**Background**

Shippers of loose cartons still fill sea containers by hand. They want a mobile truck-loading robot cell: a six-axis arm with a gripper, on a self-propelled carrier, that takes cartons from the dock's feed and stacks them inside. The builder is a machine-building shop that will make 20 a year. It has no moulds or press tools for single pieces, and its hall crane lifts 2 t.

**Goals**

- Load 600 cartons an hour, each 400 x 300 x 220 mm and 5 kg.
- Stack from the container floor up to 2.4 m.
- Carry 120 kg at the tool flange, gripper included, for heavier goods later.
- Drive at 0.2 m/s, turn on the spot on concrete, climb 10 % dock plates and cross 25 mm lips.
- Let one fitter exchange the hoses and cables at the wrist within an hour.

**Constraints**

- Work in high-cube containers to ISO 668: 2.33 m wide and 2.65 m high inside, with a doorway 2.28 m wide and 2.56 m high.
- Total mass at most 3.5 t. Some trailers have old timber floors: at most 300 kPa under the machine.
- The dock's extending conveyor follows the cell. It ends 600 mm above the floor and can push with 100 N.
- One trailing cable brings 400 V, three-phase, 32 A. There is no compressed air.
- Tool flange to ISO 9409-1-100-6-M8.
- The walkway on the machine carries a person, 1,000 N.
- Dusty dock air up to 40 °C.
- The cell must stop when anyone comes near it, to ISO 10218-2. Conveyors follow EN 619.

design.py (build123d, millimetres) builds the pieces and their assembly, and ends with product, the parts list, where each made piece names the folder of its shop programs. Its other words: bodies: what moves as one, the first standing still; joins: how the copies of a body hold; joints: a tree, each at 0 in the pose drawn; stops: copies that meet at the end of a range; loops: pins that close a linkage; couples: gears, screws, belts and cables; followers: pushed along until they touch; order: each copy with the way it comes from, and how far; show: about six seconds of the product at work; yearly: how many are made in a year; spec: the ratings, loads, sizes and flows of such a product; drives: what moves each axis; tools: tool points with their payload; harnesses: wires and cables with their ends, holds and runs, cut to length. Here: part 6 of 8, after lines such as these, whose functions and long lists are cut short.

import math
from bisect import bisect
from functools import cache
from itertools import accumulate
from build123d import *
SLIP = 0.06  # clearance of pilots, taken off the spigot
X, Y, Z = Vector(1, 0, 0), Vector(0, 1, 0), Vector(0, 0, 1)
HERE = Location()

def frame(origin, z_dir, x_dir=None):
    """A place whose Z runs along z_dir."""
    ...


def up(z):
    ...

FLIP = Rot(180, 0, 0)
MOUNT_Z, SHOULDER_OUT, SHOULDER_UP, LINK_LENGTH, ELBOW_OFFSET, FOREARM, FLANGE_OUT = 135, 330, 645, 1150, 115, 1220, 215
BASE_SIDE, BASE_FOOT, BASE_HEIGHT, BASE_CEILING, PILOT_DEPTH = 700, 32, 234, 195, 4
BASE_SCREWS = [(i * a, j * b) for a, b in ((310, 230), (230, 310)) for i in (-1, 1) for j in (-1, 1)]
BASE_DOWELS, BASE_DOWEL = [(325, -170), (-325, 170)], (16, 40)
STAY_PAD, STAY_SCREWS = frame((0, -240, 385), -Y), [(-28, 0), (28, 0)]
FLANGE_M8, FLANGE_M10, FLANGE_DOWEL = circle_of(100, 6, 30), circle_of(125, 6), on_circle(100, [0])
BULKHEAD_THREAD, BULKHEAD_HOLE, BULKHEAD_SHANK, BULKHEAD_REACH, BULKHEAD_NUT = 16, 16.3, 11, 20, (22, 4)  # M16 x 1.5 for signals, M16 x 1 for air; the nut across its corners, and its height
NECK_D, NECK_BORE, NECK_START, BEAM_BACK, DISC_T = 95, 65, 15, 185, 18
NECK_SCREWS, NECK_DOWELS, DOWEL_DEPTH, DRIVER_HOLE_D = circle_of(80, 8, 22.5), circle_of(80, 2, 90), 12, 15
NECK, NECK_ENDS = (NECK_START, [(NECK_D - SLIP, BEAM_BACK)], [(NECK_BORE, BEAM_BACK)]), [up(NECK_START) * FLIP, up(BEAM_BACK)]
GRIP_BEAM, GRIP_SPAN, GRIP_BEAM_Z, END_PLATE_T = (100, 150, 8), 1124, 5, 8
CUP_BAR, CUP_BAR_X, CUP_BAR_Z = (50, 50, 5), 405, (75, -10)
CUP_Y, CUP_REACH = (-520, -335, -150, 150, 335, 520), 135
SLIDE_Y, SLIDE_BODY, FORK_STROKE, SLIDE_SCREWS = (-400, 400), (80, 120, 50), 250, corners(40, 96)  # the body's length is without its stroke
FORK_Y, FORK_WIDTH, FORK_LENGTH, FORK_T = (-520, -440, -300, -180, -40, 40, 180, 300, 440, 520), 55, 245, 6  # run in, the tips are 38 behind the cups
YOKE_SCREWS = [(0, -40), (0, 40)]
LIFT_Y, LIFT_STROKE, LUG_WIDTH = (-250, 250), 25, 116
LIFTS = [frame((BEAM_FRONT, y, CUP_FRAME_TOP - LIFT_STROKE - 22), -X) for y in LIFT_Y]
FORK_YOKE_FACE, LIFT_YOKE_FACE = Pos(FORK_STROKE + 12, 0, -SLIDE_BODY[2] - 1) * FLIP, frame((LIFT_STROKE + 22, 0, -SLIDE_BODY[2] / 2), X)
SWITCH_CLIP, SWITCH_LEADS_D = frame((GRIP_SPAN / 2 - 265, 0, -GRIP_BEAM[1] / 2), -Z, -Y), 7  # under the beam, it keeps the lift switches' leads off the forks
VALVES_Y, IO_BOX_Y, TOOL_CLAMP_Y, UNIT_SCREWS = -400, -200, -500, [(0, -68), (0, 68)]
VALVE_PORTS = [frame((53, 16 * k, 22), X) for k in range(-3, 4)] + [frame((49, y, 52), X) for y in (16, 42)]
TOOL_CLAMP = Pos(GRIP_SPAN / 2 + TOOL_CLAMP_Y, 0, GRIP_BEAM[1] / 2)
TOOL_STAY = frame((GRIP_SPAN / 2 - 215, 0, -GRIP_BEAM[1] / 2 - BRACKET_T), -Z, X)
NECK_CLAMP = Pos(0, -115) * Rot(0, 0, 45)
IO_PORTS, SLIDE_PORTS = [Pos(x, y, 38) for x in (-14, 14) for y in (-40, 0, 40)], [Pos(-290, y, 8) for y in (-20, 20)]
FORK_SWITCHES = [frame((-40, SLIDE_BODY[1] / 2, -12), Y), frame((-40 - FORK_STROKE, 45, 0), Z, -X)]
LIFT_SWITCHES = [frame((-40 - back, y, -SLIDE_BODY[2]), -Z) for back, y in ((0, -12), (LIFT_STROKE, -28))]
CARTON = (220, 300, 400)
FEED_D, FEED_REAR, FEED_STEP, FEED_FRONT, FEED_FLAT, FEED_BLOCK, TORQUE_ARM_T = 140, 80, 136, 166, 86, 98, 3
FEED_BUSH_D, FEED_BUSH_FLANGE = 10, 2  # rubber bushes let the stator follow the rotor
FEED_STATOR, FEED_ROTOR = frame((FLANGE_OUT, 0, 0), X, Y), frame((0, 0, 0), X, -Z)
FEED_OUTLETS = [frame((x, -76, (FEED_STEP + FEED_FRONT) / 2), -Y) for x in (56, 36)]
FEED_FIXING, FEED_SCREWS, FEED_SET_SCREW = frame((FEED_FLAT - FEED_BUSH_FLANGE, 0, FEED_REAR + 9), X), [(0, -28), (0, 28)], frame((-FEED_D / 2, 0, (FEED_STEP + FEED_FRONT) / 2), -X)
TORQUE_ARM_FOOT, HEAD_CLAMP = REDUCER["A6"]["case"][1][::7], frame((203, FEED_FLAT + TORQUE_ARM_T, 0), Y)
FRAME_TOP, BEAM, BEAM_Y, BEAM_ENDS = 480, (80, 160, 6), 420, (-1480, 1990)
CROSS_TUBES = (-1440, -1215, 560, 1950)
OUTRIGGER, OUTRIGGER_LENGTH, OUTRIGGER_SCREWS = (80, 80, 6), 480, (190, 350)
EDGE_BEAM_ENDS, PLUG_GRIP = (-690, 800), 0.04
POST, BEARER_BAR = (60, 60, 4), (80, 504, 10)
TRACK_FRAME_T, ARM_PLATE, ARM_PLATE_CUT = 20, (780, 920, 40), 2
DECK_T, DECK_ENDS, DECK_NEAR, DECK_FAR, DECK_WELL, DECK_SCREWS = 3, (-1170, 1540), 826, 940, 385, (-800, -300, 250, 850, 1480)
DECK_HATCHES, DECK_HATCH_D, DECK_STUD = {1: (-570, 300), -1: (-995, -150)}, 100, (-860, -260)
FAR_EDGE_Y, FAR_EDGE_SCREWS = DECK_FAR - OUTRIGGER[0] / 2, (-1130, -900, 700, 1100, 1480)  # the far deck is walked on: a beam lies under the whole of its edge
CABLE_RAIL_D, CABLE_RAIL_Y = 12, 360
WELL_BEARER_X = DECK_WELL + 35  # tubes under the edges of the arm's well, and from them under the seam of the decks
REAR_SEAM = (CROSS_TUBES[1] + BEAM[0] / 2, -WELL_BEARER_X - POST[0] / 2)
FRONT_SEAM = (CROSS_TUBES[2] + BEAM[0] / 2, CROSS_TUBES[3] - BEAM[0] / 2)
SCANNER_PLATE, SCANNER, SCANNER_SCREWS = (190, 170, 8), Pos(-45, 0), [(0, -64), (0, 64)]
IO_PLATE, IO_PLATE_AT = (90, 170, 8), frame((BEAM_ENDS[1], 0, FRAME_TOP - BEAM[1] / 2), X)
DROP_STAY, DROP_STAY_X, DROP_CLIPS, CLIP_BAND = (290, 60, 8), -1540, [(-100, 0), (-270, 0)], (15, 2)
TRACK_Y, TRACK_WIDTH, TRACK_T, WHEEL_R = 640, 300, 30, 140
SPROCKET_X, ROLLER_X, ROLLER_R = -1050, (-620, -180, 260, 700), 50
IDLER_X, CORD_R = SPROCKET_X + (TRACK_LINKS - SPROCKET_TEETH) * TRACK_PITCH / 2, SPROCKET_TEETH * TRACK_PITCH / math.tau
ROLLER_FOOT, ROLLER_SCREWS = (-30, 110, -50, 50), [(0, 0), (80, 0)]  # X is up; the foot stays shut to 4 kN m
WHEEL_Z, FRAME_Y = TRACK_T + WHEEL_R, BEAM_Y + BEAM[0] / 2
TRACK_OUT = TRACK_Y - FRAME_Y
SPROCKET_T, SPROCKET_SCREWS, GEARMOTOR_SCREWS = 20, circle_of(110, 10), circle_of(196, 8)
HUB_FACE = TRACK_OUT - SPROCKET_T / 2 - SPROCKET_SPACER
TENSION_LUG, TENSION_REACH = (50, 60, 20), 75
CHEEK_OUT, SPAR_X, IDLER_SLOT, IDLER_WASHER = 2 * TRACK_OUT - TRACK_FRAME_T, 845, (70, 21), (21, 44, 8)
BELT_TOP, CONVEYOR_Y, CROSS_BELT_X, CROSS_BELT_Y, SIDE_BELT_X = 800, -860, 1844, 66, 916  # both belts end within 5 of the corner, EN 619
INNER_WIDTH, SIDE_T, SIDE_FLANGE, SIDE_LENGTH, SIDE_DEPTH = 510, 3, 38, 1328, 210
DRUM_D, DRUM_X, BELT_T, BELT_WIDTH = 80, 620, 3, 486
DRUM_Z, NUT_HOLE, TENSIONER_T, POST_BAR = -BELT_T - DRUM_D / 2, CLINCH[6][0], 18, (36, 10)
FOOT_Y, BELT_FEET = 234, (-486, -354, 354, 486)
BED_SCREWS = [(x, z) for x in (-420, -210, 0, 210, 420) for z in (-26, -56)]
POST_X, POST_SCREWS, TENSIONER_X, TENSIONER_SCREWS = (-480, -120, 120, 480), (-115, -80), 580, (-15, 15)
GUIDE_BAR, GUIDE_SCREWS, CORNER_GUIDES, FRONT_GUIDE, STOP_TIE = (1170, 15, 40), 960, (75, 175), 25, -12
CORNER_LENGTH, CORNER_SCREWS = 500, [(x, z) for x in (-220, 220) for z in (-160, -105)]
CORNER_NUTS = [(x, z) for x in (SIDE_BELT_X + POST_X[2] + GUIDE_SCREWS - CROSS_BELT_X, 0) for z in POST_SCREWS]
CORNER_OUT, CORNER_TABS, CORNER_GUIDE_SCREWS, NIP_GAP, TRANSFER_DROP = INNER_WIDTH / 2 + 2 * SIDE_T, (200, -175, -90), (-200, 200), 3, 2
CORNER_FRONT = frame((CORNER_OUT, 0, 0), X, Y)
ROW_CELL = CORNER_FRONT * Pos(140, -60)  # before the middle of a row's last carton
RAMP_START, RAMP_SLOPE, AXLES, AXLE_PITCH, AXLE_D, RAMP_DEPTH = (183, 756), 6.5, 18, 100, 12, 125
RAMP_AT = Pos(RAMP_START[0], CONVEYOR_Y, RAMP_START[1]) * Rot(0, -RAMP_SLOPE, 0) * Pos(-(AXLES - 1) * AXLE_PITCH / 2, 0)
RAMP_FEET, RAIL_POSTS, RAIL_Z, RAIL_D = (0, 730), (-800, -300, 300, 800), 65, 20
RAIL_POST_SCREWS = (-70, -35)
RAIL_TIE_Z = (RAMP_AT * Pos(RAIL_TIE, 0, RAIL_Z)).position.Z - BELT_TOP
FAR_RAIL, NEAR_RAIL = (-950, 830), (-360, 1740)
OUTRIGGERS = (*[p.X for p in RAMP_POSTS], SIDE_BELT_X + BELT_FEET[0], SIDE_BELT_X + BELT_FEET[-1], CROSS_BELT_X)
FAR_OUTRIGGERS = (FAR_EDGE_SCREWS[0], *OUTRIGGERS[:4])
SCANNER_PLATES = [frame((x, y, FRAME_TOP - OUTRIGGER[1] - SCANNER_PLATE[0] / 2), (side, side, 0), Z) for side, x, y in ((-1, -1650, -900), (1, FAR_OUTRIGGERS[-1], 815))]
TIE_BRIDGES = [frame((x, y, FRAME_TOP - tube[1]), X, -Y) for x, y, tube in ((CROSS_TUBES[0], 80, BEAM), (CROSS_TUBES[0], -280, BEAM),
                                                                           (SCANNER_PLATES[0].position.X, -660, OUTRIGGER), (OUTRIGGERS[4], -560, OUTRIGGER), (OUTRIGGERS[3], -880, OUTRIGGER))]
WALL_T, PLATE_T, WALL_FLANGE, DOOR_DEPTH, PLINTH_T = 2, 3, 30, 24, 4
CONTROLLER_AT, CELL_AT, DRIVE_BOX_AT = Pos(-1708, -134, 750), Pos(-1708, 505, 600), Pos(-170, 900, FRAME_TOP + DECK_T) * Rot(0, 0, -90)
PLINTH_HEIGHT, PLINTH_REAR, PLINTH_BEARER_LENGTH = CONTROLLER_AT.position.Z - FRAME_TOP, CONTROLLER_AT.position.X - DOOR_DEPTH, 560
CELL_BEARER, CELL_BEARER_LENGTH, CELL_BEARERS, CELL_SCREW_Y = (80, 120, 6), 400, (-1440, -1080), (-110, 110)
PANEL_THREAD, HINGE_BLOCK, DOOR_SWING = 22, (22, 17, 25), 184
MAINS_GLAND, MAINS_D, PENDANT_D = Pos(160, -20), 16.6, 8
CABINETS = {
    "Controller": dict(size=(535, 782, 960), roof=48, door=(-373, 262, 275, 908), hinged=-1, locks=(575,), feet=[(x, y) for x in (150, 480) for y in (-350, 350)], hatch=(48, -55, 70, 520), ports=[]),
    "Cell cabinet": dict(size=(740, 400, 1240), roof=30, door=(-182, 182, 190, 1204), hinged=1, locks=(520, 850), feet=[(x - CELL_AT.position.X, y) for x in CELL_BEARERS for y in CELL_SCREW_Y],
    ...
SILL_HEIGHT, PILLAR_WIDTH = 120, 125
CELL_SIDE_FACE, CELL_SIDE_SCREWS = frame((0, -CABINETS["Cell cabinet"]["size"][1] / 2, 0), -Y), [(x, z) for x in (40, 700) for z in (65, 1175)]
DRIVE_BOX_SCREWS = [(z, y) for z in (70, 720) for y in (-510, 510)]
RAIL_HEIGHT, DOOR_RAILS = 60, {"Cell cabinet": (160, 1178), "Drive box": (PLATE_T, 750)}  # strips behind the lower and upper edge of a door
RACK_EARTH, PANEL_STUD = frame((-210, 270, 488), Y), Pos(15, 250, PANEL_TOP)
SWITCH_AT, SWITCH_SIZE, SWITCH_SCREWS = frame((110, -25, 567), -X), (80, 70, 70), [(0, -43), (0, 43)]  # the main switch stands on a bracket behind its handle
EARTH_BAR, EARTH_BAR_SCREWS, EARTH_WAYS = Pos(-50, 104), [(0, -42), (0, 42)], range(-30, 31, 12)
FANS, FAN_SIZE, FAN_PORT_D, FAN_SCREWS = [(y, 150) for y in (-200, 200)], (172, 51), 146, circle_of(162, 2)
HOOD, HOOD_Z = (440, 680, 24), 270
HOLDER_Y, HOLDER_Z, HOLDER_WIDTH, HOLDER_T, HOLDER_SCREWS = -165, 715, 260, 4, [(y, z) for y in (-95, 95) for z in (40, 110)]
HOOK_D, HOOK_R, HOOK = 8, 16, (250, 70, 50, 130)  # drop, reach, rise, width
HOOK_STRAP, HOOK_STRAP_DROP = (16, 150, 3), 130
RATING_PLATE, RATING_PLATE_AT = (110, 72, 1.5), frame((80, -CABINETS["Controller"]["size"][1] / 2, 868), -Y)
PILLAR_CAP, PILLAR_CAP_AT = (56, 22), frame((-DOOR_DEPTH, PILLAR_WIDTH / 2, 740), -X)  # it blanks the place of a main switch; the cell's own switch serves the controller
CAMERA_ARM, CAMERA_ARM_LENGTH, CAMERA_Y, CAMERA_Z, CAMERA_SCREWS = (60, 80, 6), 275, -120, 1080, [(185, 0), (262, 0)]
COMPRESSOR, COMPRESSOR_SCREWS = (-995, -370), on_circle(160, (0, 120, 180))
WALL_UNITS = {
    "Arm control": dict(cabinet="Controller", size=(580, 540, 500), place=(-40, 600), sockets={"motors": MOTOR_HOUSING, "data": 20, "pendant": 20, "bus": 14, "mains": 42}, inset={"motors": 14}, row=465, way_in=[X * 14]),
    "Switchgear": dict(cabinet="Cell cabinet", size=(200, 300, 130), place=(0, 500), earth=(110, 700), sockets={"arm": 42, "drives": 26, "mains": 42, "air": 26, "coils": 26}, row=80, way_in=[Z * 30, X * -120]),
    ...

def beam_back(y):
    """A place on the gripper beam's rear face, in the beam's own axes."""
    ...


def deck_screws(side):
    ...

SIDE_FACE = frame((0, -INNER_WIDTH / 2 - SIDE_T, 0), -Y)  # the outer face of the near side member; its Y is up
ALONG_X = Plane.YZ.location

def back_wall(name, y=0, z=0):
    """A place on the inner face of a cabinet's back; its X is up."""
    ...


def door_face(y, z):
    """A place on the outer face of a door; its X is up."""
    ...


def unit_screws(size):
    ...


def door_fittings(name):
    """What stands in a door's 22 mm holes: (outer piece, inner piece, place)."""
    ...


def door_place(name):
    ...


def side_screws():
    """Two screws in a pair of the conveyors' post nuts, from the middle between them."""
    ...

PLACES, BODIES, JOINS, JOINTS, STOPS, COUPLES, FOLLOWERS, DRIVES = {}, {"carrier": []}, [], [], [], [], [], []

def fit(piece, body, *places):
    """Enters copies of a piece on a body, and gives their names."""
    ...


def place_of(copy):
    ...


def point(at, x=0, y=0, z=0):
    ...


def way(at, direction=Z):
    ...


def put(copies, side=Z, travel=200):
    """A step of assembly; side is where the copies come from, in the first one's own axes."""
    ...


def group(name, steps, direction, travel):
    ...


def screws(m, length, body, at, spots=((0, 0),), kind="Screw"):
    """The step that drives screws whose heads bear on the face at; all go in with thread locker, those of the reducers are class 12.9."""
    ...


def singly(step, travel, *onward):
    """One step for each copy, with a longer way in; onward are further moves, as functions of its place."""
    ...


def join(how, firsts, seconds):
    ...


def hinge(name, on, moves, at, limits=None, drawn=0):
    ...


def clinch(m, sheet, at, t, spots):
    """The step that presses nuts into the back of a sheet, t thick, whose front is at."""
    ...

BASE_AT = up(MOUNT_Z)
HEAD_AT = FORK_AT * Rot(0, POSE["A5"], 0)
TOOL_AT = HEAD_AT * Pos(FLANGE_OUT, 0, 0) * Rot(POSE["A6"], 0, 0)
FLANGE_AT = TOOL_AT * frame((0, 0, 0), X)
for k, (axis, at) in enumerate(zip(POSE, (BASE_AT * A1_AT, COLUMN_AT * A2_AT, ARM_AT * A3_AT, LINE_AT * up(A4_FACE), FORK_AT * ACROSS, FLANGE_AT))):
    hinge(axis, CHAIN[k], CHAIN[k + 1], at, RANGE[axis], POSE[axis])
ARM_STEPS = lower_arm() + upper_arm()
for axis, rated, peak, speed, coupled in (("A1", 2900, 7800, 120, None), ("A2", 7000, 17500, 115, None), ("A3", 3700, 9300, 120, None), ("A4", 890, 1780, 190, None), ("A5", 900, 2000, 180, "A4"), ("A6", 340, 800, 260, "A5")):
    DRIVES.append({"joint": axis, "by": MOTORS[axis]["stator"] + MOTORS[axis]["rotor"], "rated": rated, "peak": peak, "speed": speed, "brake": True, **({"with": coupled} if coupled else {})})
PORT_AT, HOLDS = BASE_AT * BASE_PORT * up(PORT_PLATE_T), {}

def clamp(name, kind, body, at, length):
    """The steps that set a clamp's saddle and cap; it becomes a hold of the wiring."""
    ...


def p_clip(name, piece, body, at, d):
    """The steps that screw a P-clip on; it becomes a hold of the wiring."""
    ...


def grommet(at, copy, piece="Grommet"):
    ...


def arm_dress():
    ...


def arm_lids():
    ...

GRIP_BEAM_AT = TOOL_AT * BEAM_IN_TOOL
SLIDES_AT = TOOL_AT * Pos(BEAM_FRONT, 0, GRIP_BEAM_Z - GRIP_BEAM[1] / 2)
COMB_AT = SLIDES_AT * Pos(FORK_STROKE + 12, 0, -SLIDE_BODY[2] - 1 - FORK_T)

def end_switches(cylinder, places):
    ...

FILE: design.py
def gripper():
    """Neck, feed-through, beam and cup frame go on one after the other, so that a straight driver reaches the screws of each."""
    disc, neck, beam = fit("Tool disc", "tool", FLANGE_AT), fit("Gripper neck", "tool", FLANGE_AT), fit("Gripper beam", "tool", GRIP_BEAM_AT)
    sides = [TOOL_AT * frame((0, y, 0), -Y) for y in (-GRIP_SPAN / 2, GRIP_SPAN / 2 + END_PLATE_T)]
    bars = fit("Cup bar", "cups", *[TOOL_AT * Pos(CUP_BAR_X, -GRIP_SPAN / 2, z) * Rot(0, 0, 90) for z in CUP_BAR_Z])
    plates, caps = join("weld", fit("Gripper end plate", "tool", *sides), beam), join("weld", fit("Cup bar end", "cups", *sides), bars)  # TIG
    lugs = join("weld", fit("Cup bar lug", "cups", *[TOOL_AT * at * LIFT_YOKE_FACE for at in LIFTS]), bars[:1])
    feed, fixing = fit("Feed-through rotor", "tool", TOOL_AT * FEED_ROTOR) + fit("Feed-through stator", "head", HEAD_AT * FEED_STATOR), HEAD_AT * FEED_STATOR * FEED_FIXING
    dowels = [put(join("press", fit("Dowel 8x20", "tool", *[FLANGE_AT * end * Pos(x, y, -DOWEL_DEPTH) for x, y in NECK_DOWELS]), neck), Z, 20) for end in NECK_ENDS]
    ends = {side: [TOOL_AT * frame((CUP_BAR_X, side * (GRIP_SPAN / 2 + END_PLATE_T), z), Y * side) for z in CUP_BAR_Z] for side in (1, -1)}
    steps = [
        put(join("press", fit("Dowel 8x20", "tool", FLANGE_AT * Pos(*FLANGE_DOWEL[0], -10)), ["Tool flange-1"]), Z, 20),
        *[grommet(fixing * Pos(x, y), "Torque arm-1", "Feed-through bush") for x, y in FEED_SCREWS],
        *group("Gripper neck", [put(neck), *dowels, put(disc, -Z, 30), screws(8, 25, "tool", FLANGE_AT * up(8.5) * FLIP, NECK_SCREWS)], way(FLANGE_AT), 120),
        {**screws(10, 35, "tool", FLANGE_AT * up(DISC_T), FLANGE_M10), "travel": 220},
        put(feed, Z, 130), screws(8, 25, "tool", TOOL_AT * FEED_ROTOR * FEED_SET_SCREW * up(25 - (FEED_D - NECK_D + SLIP) / 2)),
        screws(6, 16, "head", fixing * up(2 * FEED_BUSH_FLANGE + TORQUE_ARM_T), FEED_SCREWS), *clamp("head", "Loom", "head", HEAD_AT * HEAD_CLAMP, 45),
        *group("Gripper frame", [put(beam), put(plates[:1]), put(plates[1:], -Z)], way(FLANGE_AT), 60),
        {**screws(8, 25, "tool", FLANGE_AT * up(BEAM_BACK + GRIP_BEAM[2]), NECK_SCREWS), "travel": 130},
    ]
    for at in LIFTS:
        steps += [put(fit("Lift cylinder", "tool", TOOL_AT * at) + fit("Lift cylinder yoke", "cups", TOOL_AT * at), -Z, 100),
                  screws(8, 60, "tool", TOOL_AT * at * Pos(-GRIP_BEAM[0] / 2, 0, -SLIDE_BODY[2]) * FLIP, SLIDE_SCREWS)]
    steps += [
        *end_switches("Lift cylinder-1", LIFT_SWITCHES), *p_clip("switch clip", "Switch clip", "tool", GRIP_BEAM_AT * SWITCH_CLIP, SWITCH_LEADS_D),
        *group("Cup frame", [put(caps[:1]), put(bars, X), put(caps[1:], -Z), put(lugs)], way(TOOL_AT), 200), *[screws(8, 20, "cups", place_of(lug) * up(END_PLATE_T), YOKE_SCREWS) for lug in lugs],
        put(fit("Suction cup", "cups", *[TOOL_AT * frame((CUP_BAR_X + CUP_BAR[0] / 2, y, z), X) for z in CUP_BAR_Z for y in CUP_Y]), Z, 20),
        put(fit("Vacuum ejector", "cups", *ends[-1]), Z, 20), put(fit("Vacuum switch", "cups", *ends[1]), Z, 20),
    ]
    JOINTS.append({"name": "cup lift", "type": "slide", "on": "tool", "moves": "cups", "at": point(TOOL_AT * LIFTS[0], z=-SLIDE_BODY[2] / 2), "axis": way(TOOL_AT), "range": [-LIFT_STROKE, 0], "after": {"forks": -FORK_STROKE}})
    DRIVES.append({"joint": "cup lift", "by": ["Lift cylinder-1", "Lift cylinder yoke-1"], "rated": 820, "peak": 960, "speed": 150})  # two bores of 32 at 6 bar; one is named
    for y in SLIDE_Y:
        at = SLIDES_AT * Pos(0, y)
        steps += [put(fit("Fork cylinder", "tool", at) + fit("Fork cylinder yoke", "forks", at), -Z, 100), screws(8, 60, "tool", at * Pos(-GRIP_BEAM[0] / 2, 0, -SLIDE_BODY[2]) * FLIP, SLIDE_SCREWS)]
    steps += end_switches("Fork cylinder-1", FORK_SWITCHES)
    steps += [put(fit("Fork comb", "forks", COMB_AT), -Z, 80), screws(8, 20, "forks", COMB_AT * FLIP, [(x, y + dy) for y in SLIDE_Y for x, dy in YOKE_SCREWS])]
    for piece, y in (("Valve terminal", VALVES_Y), ("Tool IO box", IO_BOX_Y)):
        at = GRIP_BEAM_AT * beam_back(y)
        steps += [put(fit(piece, "tool", at), Z, 30), screws(5, 20, "tool", at * up(10), UNIT_SCREWS)]
    stay_at = GRIP_BEAM_AT * TOOL_STAY
    steps += [put(fit("Tool stay", "tool", stay_at), Z, 20), screws(8, 16, "tool", stay_at, STAY_SCREWS), *clamp("neck", "Trunk", "tool", stay_at * NECK_CLAMP, 45)]
    JOINTS.append({"name": "forks", "type": "slide", "on": "tool", "moves": "forks", "at": point(SLIDES_AT, 0, SLIDE_Y[0], -SLIDE_BODY[2] / 2), "axis": way(TOOL_AT, X), "range": [-FORK_STROKE, 0]})
    DRIVES.append({"joint": "forks", "by": ["Fork cylinder-1", "Fork cylinder yoke-1"], "rated": 820, "peak": 960, "speed": 400})  # both cylinders push, bores of 32 at 6 bar; one is named
    return steps


def cartons():
    """A row of four on the forks, drawn against the cups: two upright, two lying."""
    _, short, long = CARTON
    floor = TOOL_AT * Pos(CUP_BAR_X + CUP_BAR[0] / 2 + CUP_REACH, 0, (TOOL_AT.inverse() * COMB_AT).position.Z + FORK_T)
    widths = (short, short, long, long)
    row = fit("Carton", "cups", *[floor * Pos(0, edge - wide / 2 - sum(widths) / 2 + 2 * k - 3, (short + long - wide) / 2) * Rot(90 * (wide == long), 0, 0) for k, (wide, edge) in enumerate(zip(widths, accumulate(widths)))])
    return [put(row, X, 300)]


GRIPPER_STEPS = gripper()


# The carrier and its conveyors

ACROSS_Y, UPRIGHT = Rot(0, 0, 90), Rot(0, -90, 0)
SIDE_BELT_AT, CORNER_AT = Pos(SIDE_BELT_X, CONVEYOR_Y, BELT_TOP), Pos(CROSS_BELT_X, CONVEYOR_Y, BELT_TOP)
CROSS_BELT_AT = Pos(CROSS_BELT_X, CROSS_BELT_Y, BELT_TOP) * ACROSS_Y
JACK_Y = (FRAME_Y + TRACK_FRAME_T + TENSION_LUG[0] / 2, FRAME_Y + CHEEK_OUT - TENSION_LUG[0] / 2)
FEET = {
    "ramp": [RAMP_AT * Pos(x, 0, -RAMP_DEPTH) for x in RAMP_FEET],
    "side belt": [SIDE_BELT_AT * Pos(x, 0, -SIDE_DEPTH) for x in BELT_FEET[::3]],
    "corner": [CORNER_AT * up(-SIDE_DEPTH)],
    "cross belt": [CROSS_BELT_AT * Pos(x, 0, -SIDE_DEPTH) for x in BELT_FEET[::2]],
}


def fixed(piece, *places):
    return fit(piece, "carrier", *places)


def lay(copies, direction=Z, travel=200):
    """A step of assembly, from a direction in the product's axes."""
    return {"put": copies, "from": list(direction), "travel": travel}


def chassis():
    """One MAG weldment. The arm plate is welded between the track frames first."""
    beam_z, rigger_z = FRAME_TOP - BEAM[1] / 2, FRAME_TOP - OUTRIGGER[1] / 2
    beams = fixed("Chassis beam", *[Pos(BEAM_ENDS[0], side * BEAM_Y, beam_z) for side in (-1, 1)])
    tubes = join("weld", fixed("Cross tube", *[Pos(x, BEAM[0] / 2 - BEAM_Y, beam_z) * ACROSS_Y for x in CROSS_TUBES]), beams)
    plate = fixed("Arm plate", BASE_AT)
    rails = join("weld", fixed("Cable rail", *[frame((BEAM_ENDS[0], side * CABLE_RAIL_Y, FRAME_TOP - BEAM[1] - CABLE_RAIL_D / 2), X) for side in (-1, 1)]), tubes)
    tie, bearer_z = fixed("Track tie", Pos(SPAR_X, -FRAME_Y, WHEEL_Z) * ACROSS_Y * Rot(90, 0, 0)), FRAME_TOP - POST[1] / 2
    well = join("weld", fixed("Well bearer", *[Pos(side * WELL_BEARER_X, BEAM[0] / 2 - BEAM_Y, bearer_z) * ACROSS_Y for side in (-1, 1)]), beams)
    seam = join("weld", fixed("Rear seam bearer", Pos(REAR_SEAM[0], 0, bearer_z)), [tubes[1], well[0]]) + join("weld", fixed("Front seam bearer", Pos(FRONT_SEAM[0], 0, bearer_z)), tubes[2:])
    near_leg = join("weld", fixed("Plinth bearer", Pos(PLINTH_REAR, -FRAME_Y - OUTRIGGER[0] / 2, rigger_z)), beams[:1])
    far_leg = join("weld", fixed("Plinth stub", Pos(PLINTH_REAR, CONTROLLER_AT.position.Y + CABINETS["Controller"]["size"][1] / 2 - 20, rigger_z)), tubes[:1])
    cheeks = [join("weld", fixed("Track frame", frame((0, side * FRAME_Y + TRACK_FRAME_T * (side > 0), 0), -Y)), [beam, *plate, *tie]) for side, beam in zip((-1, 1), beams)]
    undercarriage = group("Undercarriage", [lay(cheeks[0]), lay(plate + tie, Y), lay(cheeks[1], Y)], -Z, 200)
    steps, riggers = [lay(beams), lay(tubes), lay(well), lay(seam), lay(near_leg + far_leg), lay(join("weld", fixed("IO plate", IO_PLATE_AT), tubes[3:])), lay(rails, -Z), *undercarriage], {}
    for side, beam, cheek, piece, places in zip((-1, 1), beams, cheeks, ("Outrigger", "Far outrigger"), (OUTRIGGERS, FAR_OUTRIGGERS)):
        spar = join("weld", fixed("Idler spar", Pos(SPAR_X, side * (FRAME_Y + TRACK_FRAME_T), WHEEL_Z) * Rot(0, 0, 90 * side) * Rot(90, 0, 0)), cheek)
        outer = join("weld", fixed("Idler cheek", frame((0, side * (FRAME_Y + CHEEK_OUT) + TRACK_FRAME_T * (side > 0), 0), -Y)), spar)
        lug = [join("weld", fixed("Tension lug", frame((IDLER_X - TENSION_REACH - TENSION_LUG[2], side * y, WHEEL_Z), X, Y)), wall)[0] for y, wall in zip(JACK_Y, (cheek, outer))]
        riggers[side] = join("weld", fixed(piece, *[Pos(x, side * FRAME_Y, rigger_z) * Rot(0, 0, 90 * side) for x in places]), [beam])
        steps += [lay(spar, Y * side), lay(outer, Y * side), lay(lug, X, 400), lay(riggers[side], Y * side)]
    steps.append(lay(join("weld", fixed("Edge beam", Pos(EDGE_BEAM_ENDS[0], -FRAME_Y - OUTRIGGER_LENGTH - OUTRIGGER[0] / 2, rigger_z)), riggers[-1][:3]), -Y))
    far_edge = join("weld", fixed("Far edge beam", Pos(DECK_ENDS[0], FAR_EDGE_Y, rigger_z)), riggers[1])
    boom = join("weld", fixed("Outrigger", Pos(SCANNER_PLATES[0].position.X, -FRAME_Y - OUTRIGGER[0], rigger_z) * Rot(0, 0, -90)), near_leg)
    hangers = [join("weld", fixed("Scanner plate", at), [tube])[0] for at, tube in zip(SCANNER_PLATES, boom + riggers[1][-1:])]
    stays = [join("weld", fixed("Drop stay", frame((DROP_STAY_X, place_of(leg).position.Y, FRAME_TOP - OUTRIGGER[1]), -X)), [leg])[0] for leg in near_leg + far_leg]
    bridges = [join("weld", fixed("Tie bridge", at), [tube])[0] for at, tube in zip(TIE_BRIDGES, [tubes[0], tubes[0], *boom, riggers[-1][4], riggers[-1][3]])]
    steps += [lay(far_edge, Y), lay(boom, -Y), lay(hangers + stays + bridges, -Z, 50)]
    for foot, piece, under in zip([at for feet in FEET.values() for at in feet], ("Low ramp post", "High ramp post", *["Conveyor post"] * 5), riggers[-1] + beams):
        centre = (foot * up(-BEARER_BAR[2])).position
        post = join("weld", fixed(piece, Pos(centre.X, centre.Y, FRAME_TOP) * UPRIGHT), [under])
        steps += [lay(post), lay(join("weld", fixed("Bearer bar", foot), post))]
    pressed, hood = with_nuts("Controller plinth", CONTROLLER_AT, PLINTH_T, (HERE, CABINETS["Controller"]["feet"]))
    plinth = join("weld", ["Controller plinth-1"], tubes[:2] + near_leg + far_leg)
    front = join("weld", fixed("Plinth end", CONTROLLER_AT * Pos(CABINETS["Controller"]["size"][0] - PLINTH_T, 0) * ALONG_X), plinth + beams[:1])
    rear = join("weld", fixed("Plinth end", CONTROLLER_AT * Pos(-DOOR_DEPTH, 0) * ALONG_X), plinth + near_leg + far_leg)
    band = join("weld", fixed("Plinth band", place_of(rear[0]) * up(-PLINTH_T)), rear)
    bearers = fixed("Cabinet bearer", *[Pos(x, CELL_AT.position.Y - CELL_BEARER_LENGTH / 2, FRAME_TOP + CELL_BEARER[1] / 2) * ACROSS_Y for x in CELL_BEARERS])
    return [*steps, lay(front), pressed, lay(hood, Z, 300), lay(rear, -X), lay(band, -X), lay(join("weld", bearers, beams[1:])),
            lay(join("weld", fixed("Earth weld stud", Pos(CELL_BEARERS[0] + 150, BEAM_Y + 25, FRAME_TOP)), beams[1:])),
            *plugs("Beam", BEAM_ENDS[1] - BEAM_ENDS[0], beams), *plugs("Bearer", CELL_BEARER_LENGTH, bearers), *plugs("Outrigger", PLINTH_BEARER_LENGTH, near_leg), *plugs("Outrigger", 0, far_leg, [0]),
            *plugs("Outrigger", OUTRIGGER_LENGTH, boom + riggers[-1][3:], [1]), *plugs("Outrigger", DECK_ENDS[1] - DECK_ENDS[0], far_edge), *plugs("Outrigger", EDGE_BEAM_ENDS[1] - EDGE_BEAM_ENDS[0], ["Edge beam-1"])]


def plugs(piece, length, tubes, ends=(0, 1)):
    """The steps that close the ends of tubes."""
    return [put(join("press", fixed(f"{piece} plug", place_of(tube) * frame((end * length, 0, 0), X if end else -X)), [tube]), Z, 12) for tube in tubes for end in ends]


def jack_bolt(m, length, tip, lug):
    """The steps that set a tensioning bolt, whose tip is given, and its lock nut on the lug's face."""
    bolt = fit(f"Hex bolt M{m}x{length}", "carrier", tip * up(length))
    return group(bolt[0], [put(bolt), put(fixed(f"Nut M{m}", tip * up(lug)), -Z, length)], way(tip), lug + 2)


def with_nuts(piece, at, t, *faces):
    """A sheet gets its M6 clinch nuts before it goes in; faces are (front, places). Gives the step and the name to put."""
    sheet = fixed(piece, at)
    return {"group": sheet[0], "steps": [put(sheet), *[clinch(6, sheet, at * front, t, spots) for front, spots in faces]]}, ["@" + sheet[0]]


def side_with_nuts(piece, at, depth, feet, spots):
    pressed, sheet = with_nuts(piece, at, SIDE_T, (SIDE_FACE, spots), (up(-depth) * FLIP, [((at.inverse() * foot).position.X, FOOT_Y) for foot in feet]))
    return [pressed, lay(sheet, way(at, -Y), 60)]

def track(name, side):
    hub = lambda x, z=WHEEL_Z: frame((x, side * FRAME_Y, z), Y * side)
    drive_at = hub(SPROCKET_X)
    unit = fixed("Travel gearmotor", drive_at) + fit("Travel output", name, drive_at)
    spacer, sprocket = fit("Sprocket spacer", name, drive_at * up(HUB_FACE)), fit("Sprocket", name, drive_at * up(TRACK_OUT - SPROCKET_T / 2))
    hinge(name, "carrier", name, frame(drive_at.position, Y))
    DRIVES.append({"joint": name, "by": unit, "rated": 1600, "peak": 2400, "speed": 90, "brake": True})  # 9.5 N m x 200 x 0.85; a turn on the spot on concrete takes 1360
    steps = [{"put": unit, "path": [[0, -side * 155, 0], [0, 0, -300]]}, screws(12, 35, "carrier", drive_at * up(TRACK_FRAME_T), GEARMOTOR_SCREWS), put(spacer), put(sprocket), screws(12, 70, name, drive_at * up(TRACK_OUT + SPROCKET_T / 2), SPROCKET_SCREWS)]
    for k, x in enumerate(ROLLER_X, 1):
        at = hub(x, TRACK_T + ROLLER_R) * Rot(0, 0, -90 * side)
        steps += [put(fixed("Track roller axle", at) + fit("Track roller", f"{name} roller {k}", at * up(TRACK_OUT))),
                  *singly(screws(20, 50, "carrier", at * FLIP, ROLLER_SCREWS), 200, lambda place: Z * (400 if place.position.Z > MOUNT_Z else -200))]  # over and under the arm plate
        hinge(f"{name} roller {k}", "carrier", f"{name} roller {k}", frame(point(at, z=TRACK_OUT), Y))
    at = hub(IDLER_X)
    steps.append(lay(fixed("Track idler axle", at) + fit("Track idler", f"{name} idler", at * up(TRACK_OUT)), X, 300))
    hinge(f"{name} idler", "carrier", f"{name} idler", frame(point(at, z=TRACK_OUT), Y))
    for face in (at * FLIP, at * up(CHEEK_OUT + TRACK_FRAME_T)):
        steps += [put(fixed("Idler washer", face), Z, 20), screws(20, 60, "carrier", face * up(IDLER_WASHER[2]))]
    band = fixed("Track", frame(((SPROCKET_X + IDLER_X) / 2, side * TRACK_Y, WHEEL_Z), Y))
    COUPLES.append({"follows": f"{name} idler", "drive": name, "between": BODIES[f"{name} idler"] + sprocket, "belt": band[0]})
    tension = [step for y in JACK_Y for step in jack_bolt(16, 100, frame((IDLER_X - 35, side * y, WHEEL_Z), -X), TENSION_REACH + TENSION_LUG[2] - 35)]
    return [*steps, *tension, {"put": band, "in_place": "wound"}]  # the endless track is levered over the slackened idler


def on_feet(name, steps, side=Z, travel=400):
    """A conveyor is built aside, set on its bearers and screwed from below."""
    feet = [screws(6, 20, "carrier", at * up(-BEARER_BAR[2]) * FLIP, [(0, -FOOT_Y), (0, FOOT_Y)]) for at in FEET[name]]
    if name == "ramp":
        feet = [step for pair in feet for step in singly(pair, 22, lambda at: X * 100, lambda at: Y * -600)]
    return [*group(name, steps, side, travel), *feet]


def guide_post(piece, at, fixings):
    return [put(fixed(piece, at), Z, 30), screws(6, 20, "carrier", at * up(POST_BAR[1]), [(0, z) for z in fixings])]


def belt_conveyor(name, at, far_side, *posts):
    """posts are the places of the guide posts along the near and the far side."""
    head_at, tail_at = (at * frame((end * DRUM_X, 0, DRUM_Z), Y) for end in (1, -1))
    head = fixed("Drum motor axle", head_at) + fit("Drum motor shell", name, head_at)
    tail = fixed("Tail drum axle", tail_at) + fit("Tail drum shell", f"{name} tail", tail_at)
    belt = fixed("Belt", at * frame((0, 0, DRUM_Z), Y))
    hinge(name, "carrier", name, head_at)
    hinge(f"{name} tail", "carrier", f"{name} tail", tail_at)
    COUPLES.append({"follows": f"{name} tail", "drive": name, "between": [tail[1], head[1]], "belt": belt[0]})
    DRIVES.append({"joint": name, "by": head, "rated": 30, "peak": 60, "speed": 550})
    pressed, bed = with_nuts("Belt bed", at, SIDE_T, *[(Rot(0, 0, turn) * SIDE_FACE * up(-SIDE_T), BED_SCREWS) for turn in (0, 180)])
    steps = [pressed, lay(bed), put(head), put(tail), put(belt, Z, 560)]
    for piece, side, places in zip(("Belt side", far_side), (at, at * Rot(0, 0, 180)), posts):
        face, nuts = side * SIDE_FACE, [(x, z) for x in places for z in POST_SCREWS] + [(end * TENSIONER_X, DRUM_Z + z) for end in (1, -1) for z in TENSIONER_SCREWS]
        steps += [*side_with_nuts(piece, side, SIDE_DEPTH, FEET[name], nuts), screws(6, 10, "carrier", face, BED_SCREWS)]
        for end in (1, -1):
            lug = face * Pos(end * TENSIONER_X, DRUM_Z)
            steps += [put(fixed("Tensioner", lug), Z, 30), screws(6, 25, "carrier", lug * up(TENSIONER_T), [(0, z) for z in TENSIONER_SCREWS]),
                      *jack_bolt(8, 60, face * frame((end * (DRUM_X - 10), DRUM_Z, TENSIONER_T / 2), X * -end), DRUM_X - 10 - TENSIONER_X + 8)]
    return on_feet(name, steps)


def ramp():
    axles = [RAMP_AT * frame((AXLE_PITCH * (k - (AXLES - 1) / 2), 0, 0), -Y) for k in range(AXLES)]
    far = RAMP_AT * Rot(0, 0, 180)
    side = lambda at, ends: side_with_nuts("Ramp side", at, RAMP_DEPTH, FEET["ramp"], [(x, z) for x in RAIL_POSTS if x > ends[0] for z in RAIL_POST_SCREWS])
    axle_screws = lambda at: screws(6, 12, "carrier", at * SIDE_FACE, [(AXLE_PITCH * (k - (AXLES - 1) / 2), 0) for k in range(AXLES)])
    steps = [*side(far, FAR_RAIL), put(fixed("Skate axle", *axles), Z, 40), axle_screws(far)]
    steps.append(put(fixed("Skate roller", *[at * Rot(180 * k, 0, 0) for k, at in enumerate(axles)]), Z, INNER_WIDTH + 20))
    steps += [*side(RAMP_AT, NEAR_RAIL), axle_screws(RAMP_AT)]
    for piece, ends, face, sign in (("Near rail", NEAR_RAIL, RAMP_AT * SIDE_FACE, 1), ("Far rail", FAR_RAIL, far * SIDE_FACE, -1)):
        posts = [sign * x for x in RAIL_POSTS if x > ends[0]]
        steps += [step for x in posts for step in guide_post("Rail post", face * Pos(x, 0), RAIL_POST_SCREWS)]
        steps += [put(fixed(piece, face * Pos(0, RAIL_Z, -RAIL_D / 2) * Rot(0, 0, 90 - 90 * sign)), -Z, 30), screws(6, 20, "carrier", face * up(POST_BAR[1]), [(x, RAIL_Z) for x in posts])]
    return on_feet("ramp", steps)


def corner():
    pressed, trough = with_nuts("Corner frame", CORNER_AT, SIDE_T, (SIDE_FACE, CORNER_NUTS), (up(-SIDE_DEPTH) * FLIP, [(0, -FOOT_Y), (0, FOOT_Y)]))
    steps = [pressed, lay(trough), put(fixed("Diverter", CORNER_AT) + fixed("Diverter wheels", CORNER_AT))]
    pressed, front = with_nuts("Corner front", CORNER_AT, SIDE_T, (ROW_CELL, side_screws()))
    steps += [pressed, lay(front, X, 80), put(fixed("Transfer plate", CORNER_AT * Rot(0, 0, 180)), X, 80)]
    return on_feet("corner", steps + [screws(8, 16, "carrier", CORNER_AT * Rot(0, 0, turn) * SIDE_FACE * up(SIDE_T), CORNER_SCREWS) for turn in (0, 180)], -Y, 600)


def guides():
    """Two bars along the corner's side, one along the front of corner and cross belt, and the stop at the far end."""
    steps, ends = [], (-GUIDE_SCREWS / 2, GUIDE_SCREWS / 2)
    for piece, bar, face, heights in (("Tall guide post", "Guide bar", SIDE_BELT_AT * SIDE_FACE * Pos(POST_X[2] + GUIDE_SCREWS / 2, 0), CORNER_GUIDES), ("Short guide post", "Front guide", CROSS_BELT_AT * SIDE_FACE, [FRONT_GUIDE])):
        steps += [step for x in ends for step in guide_post(piece, face * Pos(x, 0), POST_SCREWS)]
        steps += [put(fixed(bar, *[face * Pos(0, z) for z in heights]), -Z, 30),
                  *[screws(6, 20, "carrier", face * up(POST_BAR[1]), [(x, z) for z in heights], "Knob screw" if bar == "Guide bar" else "Screw") for x in ends]]
    steps.append(screws(6, 16, "carrier", CORNER_AT * CORNER_FRONT, [(y, FRONT_GUIDE) for y in CORNER_GUIDE_SCREWS]))
    stop = CROSS_BELT_AT * Rot(0, 0, 180) * SIDE_FACE * Pos(POST_X[0], 0)
    return [*steps, *guide_post("Short guide post", stop, POST_SCREWS), put(fixed("Carton stop", stop * Pos(0, FRONT_GUIDE)), Y, 80),
            screws(6, 20, "carrier", stop * Pos(0, FRONT_GUIDE, POST_BAR[1]), [(0, 0), (0, STOP_TIE)]), screws(6, 35, "carrier", CROSS_BELT_AT * SIDE_FACE * Pos(ends[1], FRONT_GUIDE + STOP_TIE, POST_BAR[1])),
            screws(6, 20, "carrier", SIDE_BELT_AT * SIDE_FACE * Pos(POST_X[2], RAIL_TIE_Z, POST_BAR[1]))]


def guards():
    """Scanners, stop buttons, and the IO box that gathers those at the front.

    The cell at the side belt's head counts cartons into the corner and stops the belt behind the fourth.
    Three cartons pass the cell in the corner; the fourth stays in its beam, which stops diverter and cross belt and calls the arm.
    For a pair, the side belt stops behind the second carton, and diverter and cross belt stop by time.
    """
    faces, steps = [at * up(SCANNER_PLATE[2]) for at in SCANNER_PLATES], []
    for face in faces:
        steps += [put(fixed("Safety scanner", face * SCANNER), Z, 40), screws(6, 12, "carrier", face * SCANNER * up(5), SCANNER_SCREWS)]
    on_side, box_at = lambda conveyor, x: conveyor * SIDE_FACE * Pos(x, sum(POST_SCREWS) / 2), IO_PLATE_AT * up(IO_PLATE[2])
    for piece, at in (("Stop station", on_side(CORNER_AT, 0)), ("Stop station", on_side(CROSS_BELT_AT, POST_X[2])), ("Photocell", CORNER_AT * ROW_CELL), ("Photocell", on_side(SIDE_BELT_AT, POST_X[3]))):
        steps += [put(fixed(piece, at), Z, 40), screws(6, 12, "carrier", at * up(4), side_screws())]
    return [*steps, put(fixed("Front IO box", box_at), Z, 40), screws(5, 16, "carrier", box_at * up(10), UNIT_SCREWS)]


def drop_clips():
    steps = []
    for stay, kind, d in zip(PLACES["Drop stay"], ("Pendant", "Mains"), (PENDANT_D, MAINS_D)):
        for level, (x, y) in zip(("upper", "lower"), DROP_CLIPS):
            steps += p_clip(f"{level} {kind.lower()} clip", f"{kind} clip", "carrier", stay * Pos(x, y, DROP_STAY[2]), d)
    return steps


def decks():
    under_box = lambda x, y: y > FRAME_Y and x in OUTRIGGERS[:2]
    pressed, near = with_nuts("Near deck", up(FRAME_TOP), DECK_T, (Pos(*COMPRESSOR, DECK_T), COMPRESSOR_SCREWS))
    pressed["steps"].append(put(join("weld", fixed("Earth weld stud", Pos(*DECK_STUD, FRAME_TOP + DECK_T)), ["Near deck-1"]), Z, 20))
    return [pressed, {"put": near, "path": [[0, 0, 10], [0, 260, 0], [0, 0, 400]]}, lay(fixed("Far deck", up(FRAME_TOP)), Z, 400),
            screws(6, 10, "carrier", up(FRAME_TOP + DECK_T), [p for side in (-1, 1) for p in deck_screws(side) if not under_box(*p)]),
            *[grommet(Pos(*DECK_HATCHES[side], FRAME_TOP + DECK_T), deck, "Deck grommet") for side, deck in ((-1, "Near deck-1"), (1, "Far deck-1"))]]


CARRIER_STEPS = chassis() + track("right track", -1) + track("left track", 1)
CONVEYOR_STEPS = belt_conveyor("side belt", SIDE_BELT_AT, "Belt side", POST_X[2:], []) + belt_conveyor("cross belt", CROSS_BELT_AT, "Vented belt side", (POST_X[0], *POST_X[2:]), POST_X[:1]) + corner() + ramp() + guards() + guides()


# The cabinets


def cabinet(name, at, welded_on=lambda back: []):
    """A welded body, screwed down through its floor; then its units."""
    sizes = CABINETS[name]
    deep, _, high = sizes["size"]
    units = {piece: unit for piece, unit in WALL_UNITS.items() if unit["cabinet"] == name}
    nuts = [(Pos(*unit["place"][::-1]), unit_screws(unit["size"])) for unit in units.values()] + [(Pos(HOOD_Z, 0, -PLATE_T) * FLIP, unit_screws(HOOD))] * (name == "Controller")
    pressed, wall = with_nuts(f"{name} back", at * back_wall(name), PLATE_T, *nuts, *[(up(-PLATE_T) * FLIP, DRIVE_BOX_SCREWS)] * (name == "Drive box"))
    floor, back = fixed(f"{name} floor", at), [f"{name} back-1"]
    studs = join("weld", fixed("Earth weld stud", *[at * back_wall(name, *unit["earth"]) for unit in units.values() if "earth" in unit]), back)
    sides = fixed(f"{name} side", at) + fixed("Vented side" if name == "Controller" else f"{name} side", at * Pos(deep, 0) * Rot(0, 0, 180))
    roof = fixed(f"{name} roof", at * Pos((deep - DOOR_DEPTH) / 2, 0, high) * FLIP)
    join("weld", sides, floor + back + roof)
    rails = [lay(join("weld", fixed(f"{name} rail", at * up(z) * ALONG_X), sides), way(at, -X), 30) for z in DOOR_RAILS.get(name, ())]
    faces = [place_of(side) * CELL_SIDE_FACE for side in sides] * (name == "Cell cabinet")
    blanks = [screws(6, 10, "carrier", face, CELL_SIDE_SCREWS) for face in faces]
    if name == "Drive box":
        blanks.append(screws(6, 10, "carrier", at * back_wall(name) * up(-PLATE_T) * FLIP, DRIVE_BOX_SCREWS))
    walls = [step for side, face in zip(sides, faces) for step in group(side, [put([side]), clinch(6, [side], face, WALL_T, CELL_SIDE_SCREWS)], Z, 200)] or [lay(sides)]
    steps = [*group(name, [lay(floor), *walls, pressed, lay(wall, way(at, -X), 30), *[put([stud], Z, 20) for stud in studs], *rails, *welded_on(back), lay(roof), *blanks], Z, 300),
             *singly(screws(6, 12, "carrier", at * up(PLATE_T), sizes["feet"]), 400, lambda place: (at * Pos(60, 0)).position - place.position, lambda place: way(at, X * -200))]
    for y, z in FANS * (name == "Controller"):
        place = at * back_wall(name, y, z)
        steps += [{"put": fixed("Cabinet fan", place), "path": [[-20, 0, 0], [0, 0, 400], [0, -y, 0], [-deep, 0, 0]]}, screws(4, 12, "carrier", place * up(-PLATE_T) * FLIP, FAN_SCREWS)]
    for piece, unit in units.items():
        place = at * back_wall(name, *unit["place"])
        steps += [{"put": fixed(piece, place), "path": [*[way(place, move) for move in unit.get("way_in", ())], way(place, Z * (deep + 50))]}, screws(6, 12, "carrier", place * up(5), unit_screws(unit["size"]))]
    if sizes["hatch"]:
        steps.append(grommet(at * Pos(*sizes["hatch"][:2], PLATE_T), floor[0], f"{name} trim"))
    return steps + [grommet(at * back_wall(name, y, z), back[0], f"{name} grommet") for y, z, _ in sizes["ports"]]


def door(name, at):
    """A door swings once its locks are turned. The shop hangs and paints it before the fittings go in"""
    (*edges, z0, z1), hinged, body = CABINETS[name]["door"], CABINETS[name]["hinged"], f"{name} door"
    leaf, post = fit(body, body, at * door_place(name)), [f"{name} side-{1 + (hinged > 0)}"]
    fittings, locks = [], {}
    knuckles = [at * Pos(-HINGE_BLOCK[0] / 2, edges[hinged > 0] + hinged * (HINGE_BLOCK[1] / 2 + 1), z) for z in (z0 + 45, z1 - 65)]
    JOINTS.append({"name": body, "type": "hinge", "on": "carrier", "moves": body, "at": point(knuckles[0]), "axis": [0, 0, -hinged], "range": [0, DOOR_SWING], "after": locks, "holds_by": "hand"})
    for outer, inner, place in door_fittings(name):
        front, rear = fit(outer, body, at * place), put(fit(inner, body, at * place), -Z, 70)
        if outer == "Door lock":
            lock = f"{name} lock {len(locks) + 1}"
            locks[lock], spindle = 90, fit("Lock spindle", lock, at * place)
            JOINTS.append({"name": lock, "type": "hinge", "on": body, "moves": lock, "at": point(at * place), "axis": way(at * place), "range": [0, 90], "holds_by": front + spindle})
            fittings += [put(front + spindle, Z, 40), rear, put(fit("Lock cam", lock, at * place), -Z, 10)]
        else:
            fittings += [put(front, Z, 70), rear]
    if name == "Controller":
        fittings.insert(0, clinch(4, leaf, at * door_face(HOLDER_Y, HOLDER_Z), WALL_T, [p[::-1] for p in HOLDER_SCREWS]))
    if name == "Cell cabinet":
        fittings.insert(0, put(join("weld", fit("Earth weld stud", body, at * door_face(130, 400) * up(-WALL_T) * FLIP), leaf), Z, 30))
    halves = lay(join("weld", fit("Door hinge", body, *[place * Rot(0, 0, 90 + 90 * hinged) for place in knuckles]), leaf), way(at, Y * hinged), 20)
    return [{"group": body, "steps": [put(leaf), halves, *fittings]}, {"put": ["@" + body], "path": [way(at, Y * 24 * hinged), way(at, X * -150)]},
            {"put": join("weld", fixed("Frame hinge", *knuckles), post), "path": [[0, 0, -23], way(at, X * -40)]}]


def controller_front(back):
    _, wide, _ = CABINETS["Controller"]["size"]
    panel = join("weld", fixed("Connection panel", CONTROLLER_AT), ["Controller floor-1", "Vented side-1", "Controller side-1"])
    sill = join("weld", fixed("Controller sill", CONTROLLER_AT * Pos(0, wide / 2) * Rot(90, 0, 0)), ["Controller floor-1"])
    pillar = join("weld", fixed("Controller pillar", CONTROLLER_AT * Pos(0, wide / 2 - PILLAR_WIDTH, SILL_HEIGHT)), sill)
    stud = join("weld", fixed("Earth weld stud", CONTROLLER_AT * PANEL_STUD), panel)
    return [lay(panel, Z, 1000), put(stud, Z, 20), lay(sill, -X), lay(pillar, -X)]


def cell_front():
    sill_at = CELL_AT * door_face(0, CABINETS["Cell cabinet"]["door"][2] / 2 - 2) * FLIP
    return [lay(join("weld", fixed("Cell cabinet sill", sill_at), ["Cell cabinet side-1", "Cell cabinet side-2", "Cell cabinet floor-1"]), -X),
            lay(join("weld", fixed("Switch bracket", CELL_AT), ["Cell cabinet side-1"]), Z, 800)]


def main_switch():
    at = CELL_AT * SWITCH_AT
    return [put(fixed("Main switch", at)), screws(5, 12, "carrier", at * up(6), SWITCH_SCREWS),
            put(fixed("Earth bar", at * EARTH_BAR)), screws(5, 20, "carrier", at * EARTH_BAR * up(14), EARTH_BAR_SCREWS)]


def cabinets():
    camera_at = CELL_AT * Pos(CABINETS["Cell cabinet"]["size"][0] - WALL_T, CAMERA_Y, CAMERA_Z)
    camera_top = camera_at * up(CAMERA_ARM[1] / 2)
    hood_at = CONTROLLER_AT * back_wall("Controller", 0, HOOD_Z) * up(-PLATE_T) * FLIP
    compressor_at = Pos(*COMPRESSOR, FRAME_TOP + DECK_T)
    return [
        *cabinet("Drive box", DRIVE_BOX_AT),
        *cabinet("Cell cabinet", CELL_AT, lambda back: [lay(join("weld", fixed("Camera arm", camera_at), back), X), *cell_front()]), *main_switch(),
        put(fixed("Mains gland", CELL_AT * MAINS_GLAND * FLIP), Z, 20), put(fixed("Gland nut", CELL_AT * MAINS_GLAND * up(PLATE_T) * FLIP), -Z, 20),
        *plugs("Camera arm", CAMERA_ARM_LENGTH, ["Camera arm-1"], [1]), put(fixed("Camera", camera_top)), screws(6, 12, "carrier", camera_top * up(5), CAMERA_SCREWS),
        *cabinet("Controller", CONTROLLER_AT, controller_front),
        put(fixed("Filter hood", hood_at), Z, 40), screws(6, 12, "carrier", hood_at * up(5), unit_screws(HOOD)),
        put(join("glue", fixed("Rating plate", CONTROLLER_AT * RATING_PLATE_AT), ["Controller side-1"]), Z, 20),
        put(join("press", fixed("Pillar cap", place_of("Controller pillar-1") * PILLAR_CAP_AT), ["Controller pillar-1"]), Z, 20),
        put(fixed("Compressor", compressor_at)), screws(6, 16, "carrier", compressor_at * up(9), COMPRESSOR_SCREWS),
    ]


def pendant_holder():
    holder_at = CONTROLLER_AT * Pos(-DOOR_DEPTH, HOLDER_Y, HOLDER_Z)
    return [
        lay(fit("Pendant holder", "Controller door", holder_at), -X), screws(4, 8, "Controller door", holder_at * frame((-HOLDER_T, 0, 0), -X), [p[::-1] for p in HOLDER_SCREWS]),
        lay(join("weld", fit("Cable hook", "Controller door", holder_at * Pos(-HOOK_D / 2, -HOOK[3] / 2, -8)), ["Controller door-1"]), -Z, 60),
        put(join("weld", fit("Hook strap", "Controller door", holder_at * frame((-HOOK_D, 0, -HOOK_STRAP_DROP), -X)), ["Cable hook-1"]), Z, 20),
    ]


def base_pin(piece, x, y):
    return put(join("press", fixed(piece, BASE_AT * frame((x, y, -BASE_DOWEL[1] / 2), Z, (x, y, 0))), ["Arm plate-1"]), Z, 30)


def panel_thread(male, end=18):
    return [{"male": male, "d": PANEL_THREAD, "pitch": 1, "from": [0, 0, -WALL_T], "to": [0, 0, -16 if male else -end]}]


ORDER = [
    *CARRIER_STEPS, *drop_clips(), *decks(), *cabinets(),
    *[base_pin(piece, *spot) for piece, spot in zip(("Dowel 16x40", "Diamond pin"), BASE_DOWELS)],
    *group("Arm", ARM_STEPS + arm_dress(), Z, 600),
    *singly(screws(20, 65, "carrier", BASE_AT * up(BASE_FOOT - 2), BASE_SCREWS), 70, lambda at: X * math.copysign(350, at.position.X), lambda at: Z * -150),
    *GRIPPER_STEPS, *clamp("tool", "Trunk", "tool", GRIP_BEAM_AT * TOOL_CLAMP, 45), *arm_lids(), *CONVEYOR_STEPS,
    *door("Drive box", DRIVE_BOX_AT), *door("Cell cabinet", CELL_AT), *door("Controller", CONTROLLER_AT), *pendant_holder(), *cartons(),
]


# Wiring

MOTOR_PINS = (1, 2, 6, 3, 4, 5)  # U, V, W, PE, brake + and - on an M23 power insert 5 + PE, whose third place is the leading earth contact
SERVO_CABLE_D = {4: 13, 1.5: 10}


def socket(copy, by, at=HERE, **more):
    """The end of a harness at a socket, given in its copy's own axes."""
    at = place_of(copy) * at
    return {"on": copy, "by": by, "at": point(at), "out": way(at), "row": way(at, Y), "keyed": "numbered sleeve", **more}


def breakout(at, spot, along):
    return {"at": point(at, *spot), "along": way(at, Vector(along).normalized())}


def run(start, length, end, at=HERE, *spots, **more):
    return {"via": [start, length, *[point(at, *p) for p in spots], end], **more}


def cable(kind, start, end, cores, prefix="", pins=range(1, 9)):
    """Pin for pin; cores are (net, colour, amps)."""
    return {"kind": kind, "from": start, "to": end, "cores": [[prefix + net, str(k), str(k), colour, amps] for k, (net, colour, amps) in zip(pins, cores)]}


def hose(start, end, d=8, colour="blue"):
    return {"kind": f"PU hose {colour}", "d": d, "from": start, "to": end}


def phases(amps, names=("U", "V", "W")):
    return [*zip(names, ("brown", "black", "grey"), [amps] * 3), ("PE", "green-yellow", 0)]


def servo_cable(start, end, mm2, amps, first_pins):
    """Three phases, PE and the brake's pair under one screen and jacket."""
    cores = [*phases(amps), ("BRAKE+", "red 0.5 mm2", 1), ("BRAKE-", "blue 0.5 mm2", 1)]
    return {"kind": f"4x{mm2}+2x0.5 screened robot cable 1000 V", "d": SERVO_CABLE_D[mm2], "from": start, "to": end,
            "cores": [[f"{end} {net}", str(a), str(b), colour, load] for a, b, (net, colour, load) in zip(first_pins, MOTOR_PINS, cores)]}


def bus(amps):
    """M12 to IEC 61076-2: the supply on pins 1 and 3, the twisted pair on 2 and 4."""
    return [("+24V", "brown", amps), ("DATA_A", "white", 0.05), ("GND", "blue", amps), ("DATA_B", "black", 0.05)]


def sensor_cable():
    """M12 to IEC 61131-9: 1 L+, 3 L-, 4 the switched output or IO-Link's C/Q."""
    return cable("3x0.34 robot cable", "a", "b", [("+24V", "brown", 0.2), ("GND", "blue", 0.2), ("SIGNAL", "black", 0.02)], pins=(1, 3, 4))


def stop_cable():
    return cable("4x0.34 cable", "a", "b", [(net, colour, 0.02) for net, colour in zip(("STOP1 OUT", "STOP1 IN", "STOP2 OUT", "STOP2 IN"), ("brown", "white", "blue", "black"))])


def resolver_cores(k):
    return [(net, colour, 0.01) for net, colour in zip((f"REF{k}", f"REFLO{k}", f"SIN{k}", f"SINLO{k}", f"COS{k}", f"COSLO{k}"), ("red", "black", "yellow", "blue", "green", "white"))]


def harness(name, ends, holds, runs, cables, **more):
    used = {stop for r in runs for stop in (r["via"][0], r["via"][-1])}
    return {"name": name, "ends": ends, "holds": {k: v for k, v in (HOLDS | holds).items() if k in used and k not in ends}, "runs": runs, "cables": cables, "after": "Carton stop-1", **more}


MAINS, SIGNAL, RESOLVER = ("L1", "L2", "L3"), "4x0.34 screened robot cable", "6x0.14 screened robot cable"
SCANNER_CORES = [("+24V", "brown", 0.3), ("OSSD1", "white", 0.02), ("GND", "blue", 0.3), ("OSSD2", "black", 0.02)]
INNER_MOUTH, OUTER_MOUTH = up(-BULKHEAD_REACH) * FLIP, up(BULKHEAD_REACH)
BRAID, DRESS_HOSE, WRIST_HOSE, TOOL_HOSE = {"cover": "braid"}, {"cover": "conduit 50"}, {"cover": "grey conduit 16"}, {"cover": "grey conduit 19"}


def feed_ends(copy, ports):
    return {name: socket(copy, by, at) for name, by, at in zip(("slip ring", "union"), ("M12 4", "fitting"), ports)}


def tool_harness():
    """Bus and air from the rotary feed-through along the gripper's beam."""
    ends = {"io": socket("Tool IO box-1", "M12 4", IO_PORTS[5]), "valves": socket("Valve terminal-1", "fitting", VALVE_PORTS[6]), **feed_ends("Feed-through rotor-1", FEED_OUTLETS)}
    runs = [
        run("slip ring", 128, "neck"),
        run("union", 172, "neck"),
        run("neck", 880, "tool", TOOL_AT, (20, -295, -112), (-75, -390, -115), (-75, -510, -100), (0, -620, -60), (110, -670, 50), (215, -610, 105), **TOOL_HOSE),
        run("tool", 60, "beam", **BRAID),
        run("beam", 455, "io", TOOL_AT, (215, -270, 120), (110, -180, 110), (75, -160, 50)),
        run("beam", 230, "valves", TOOL_AT, (225, -350, 135), (180, -335, 125)),
    ]
    return harness("Tool", ends, {"beam": breakout(TOOL_AT, (235, -440, 108), Y)}, runs, [cable(SIGNAL, "slip ring", "io", bus(0.5), "TOOL "), hose("union", "valves")])
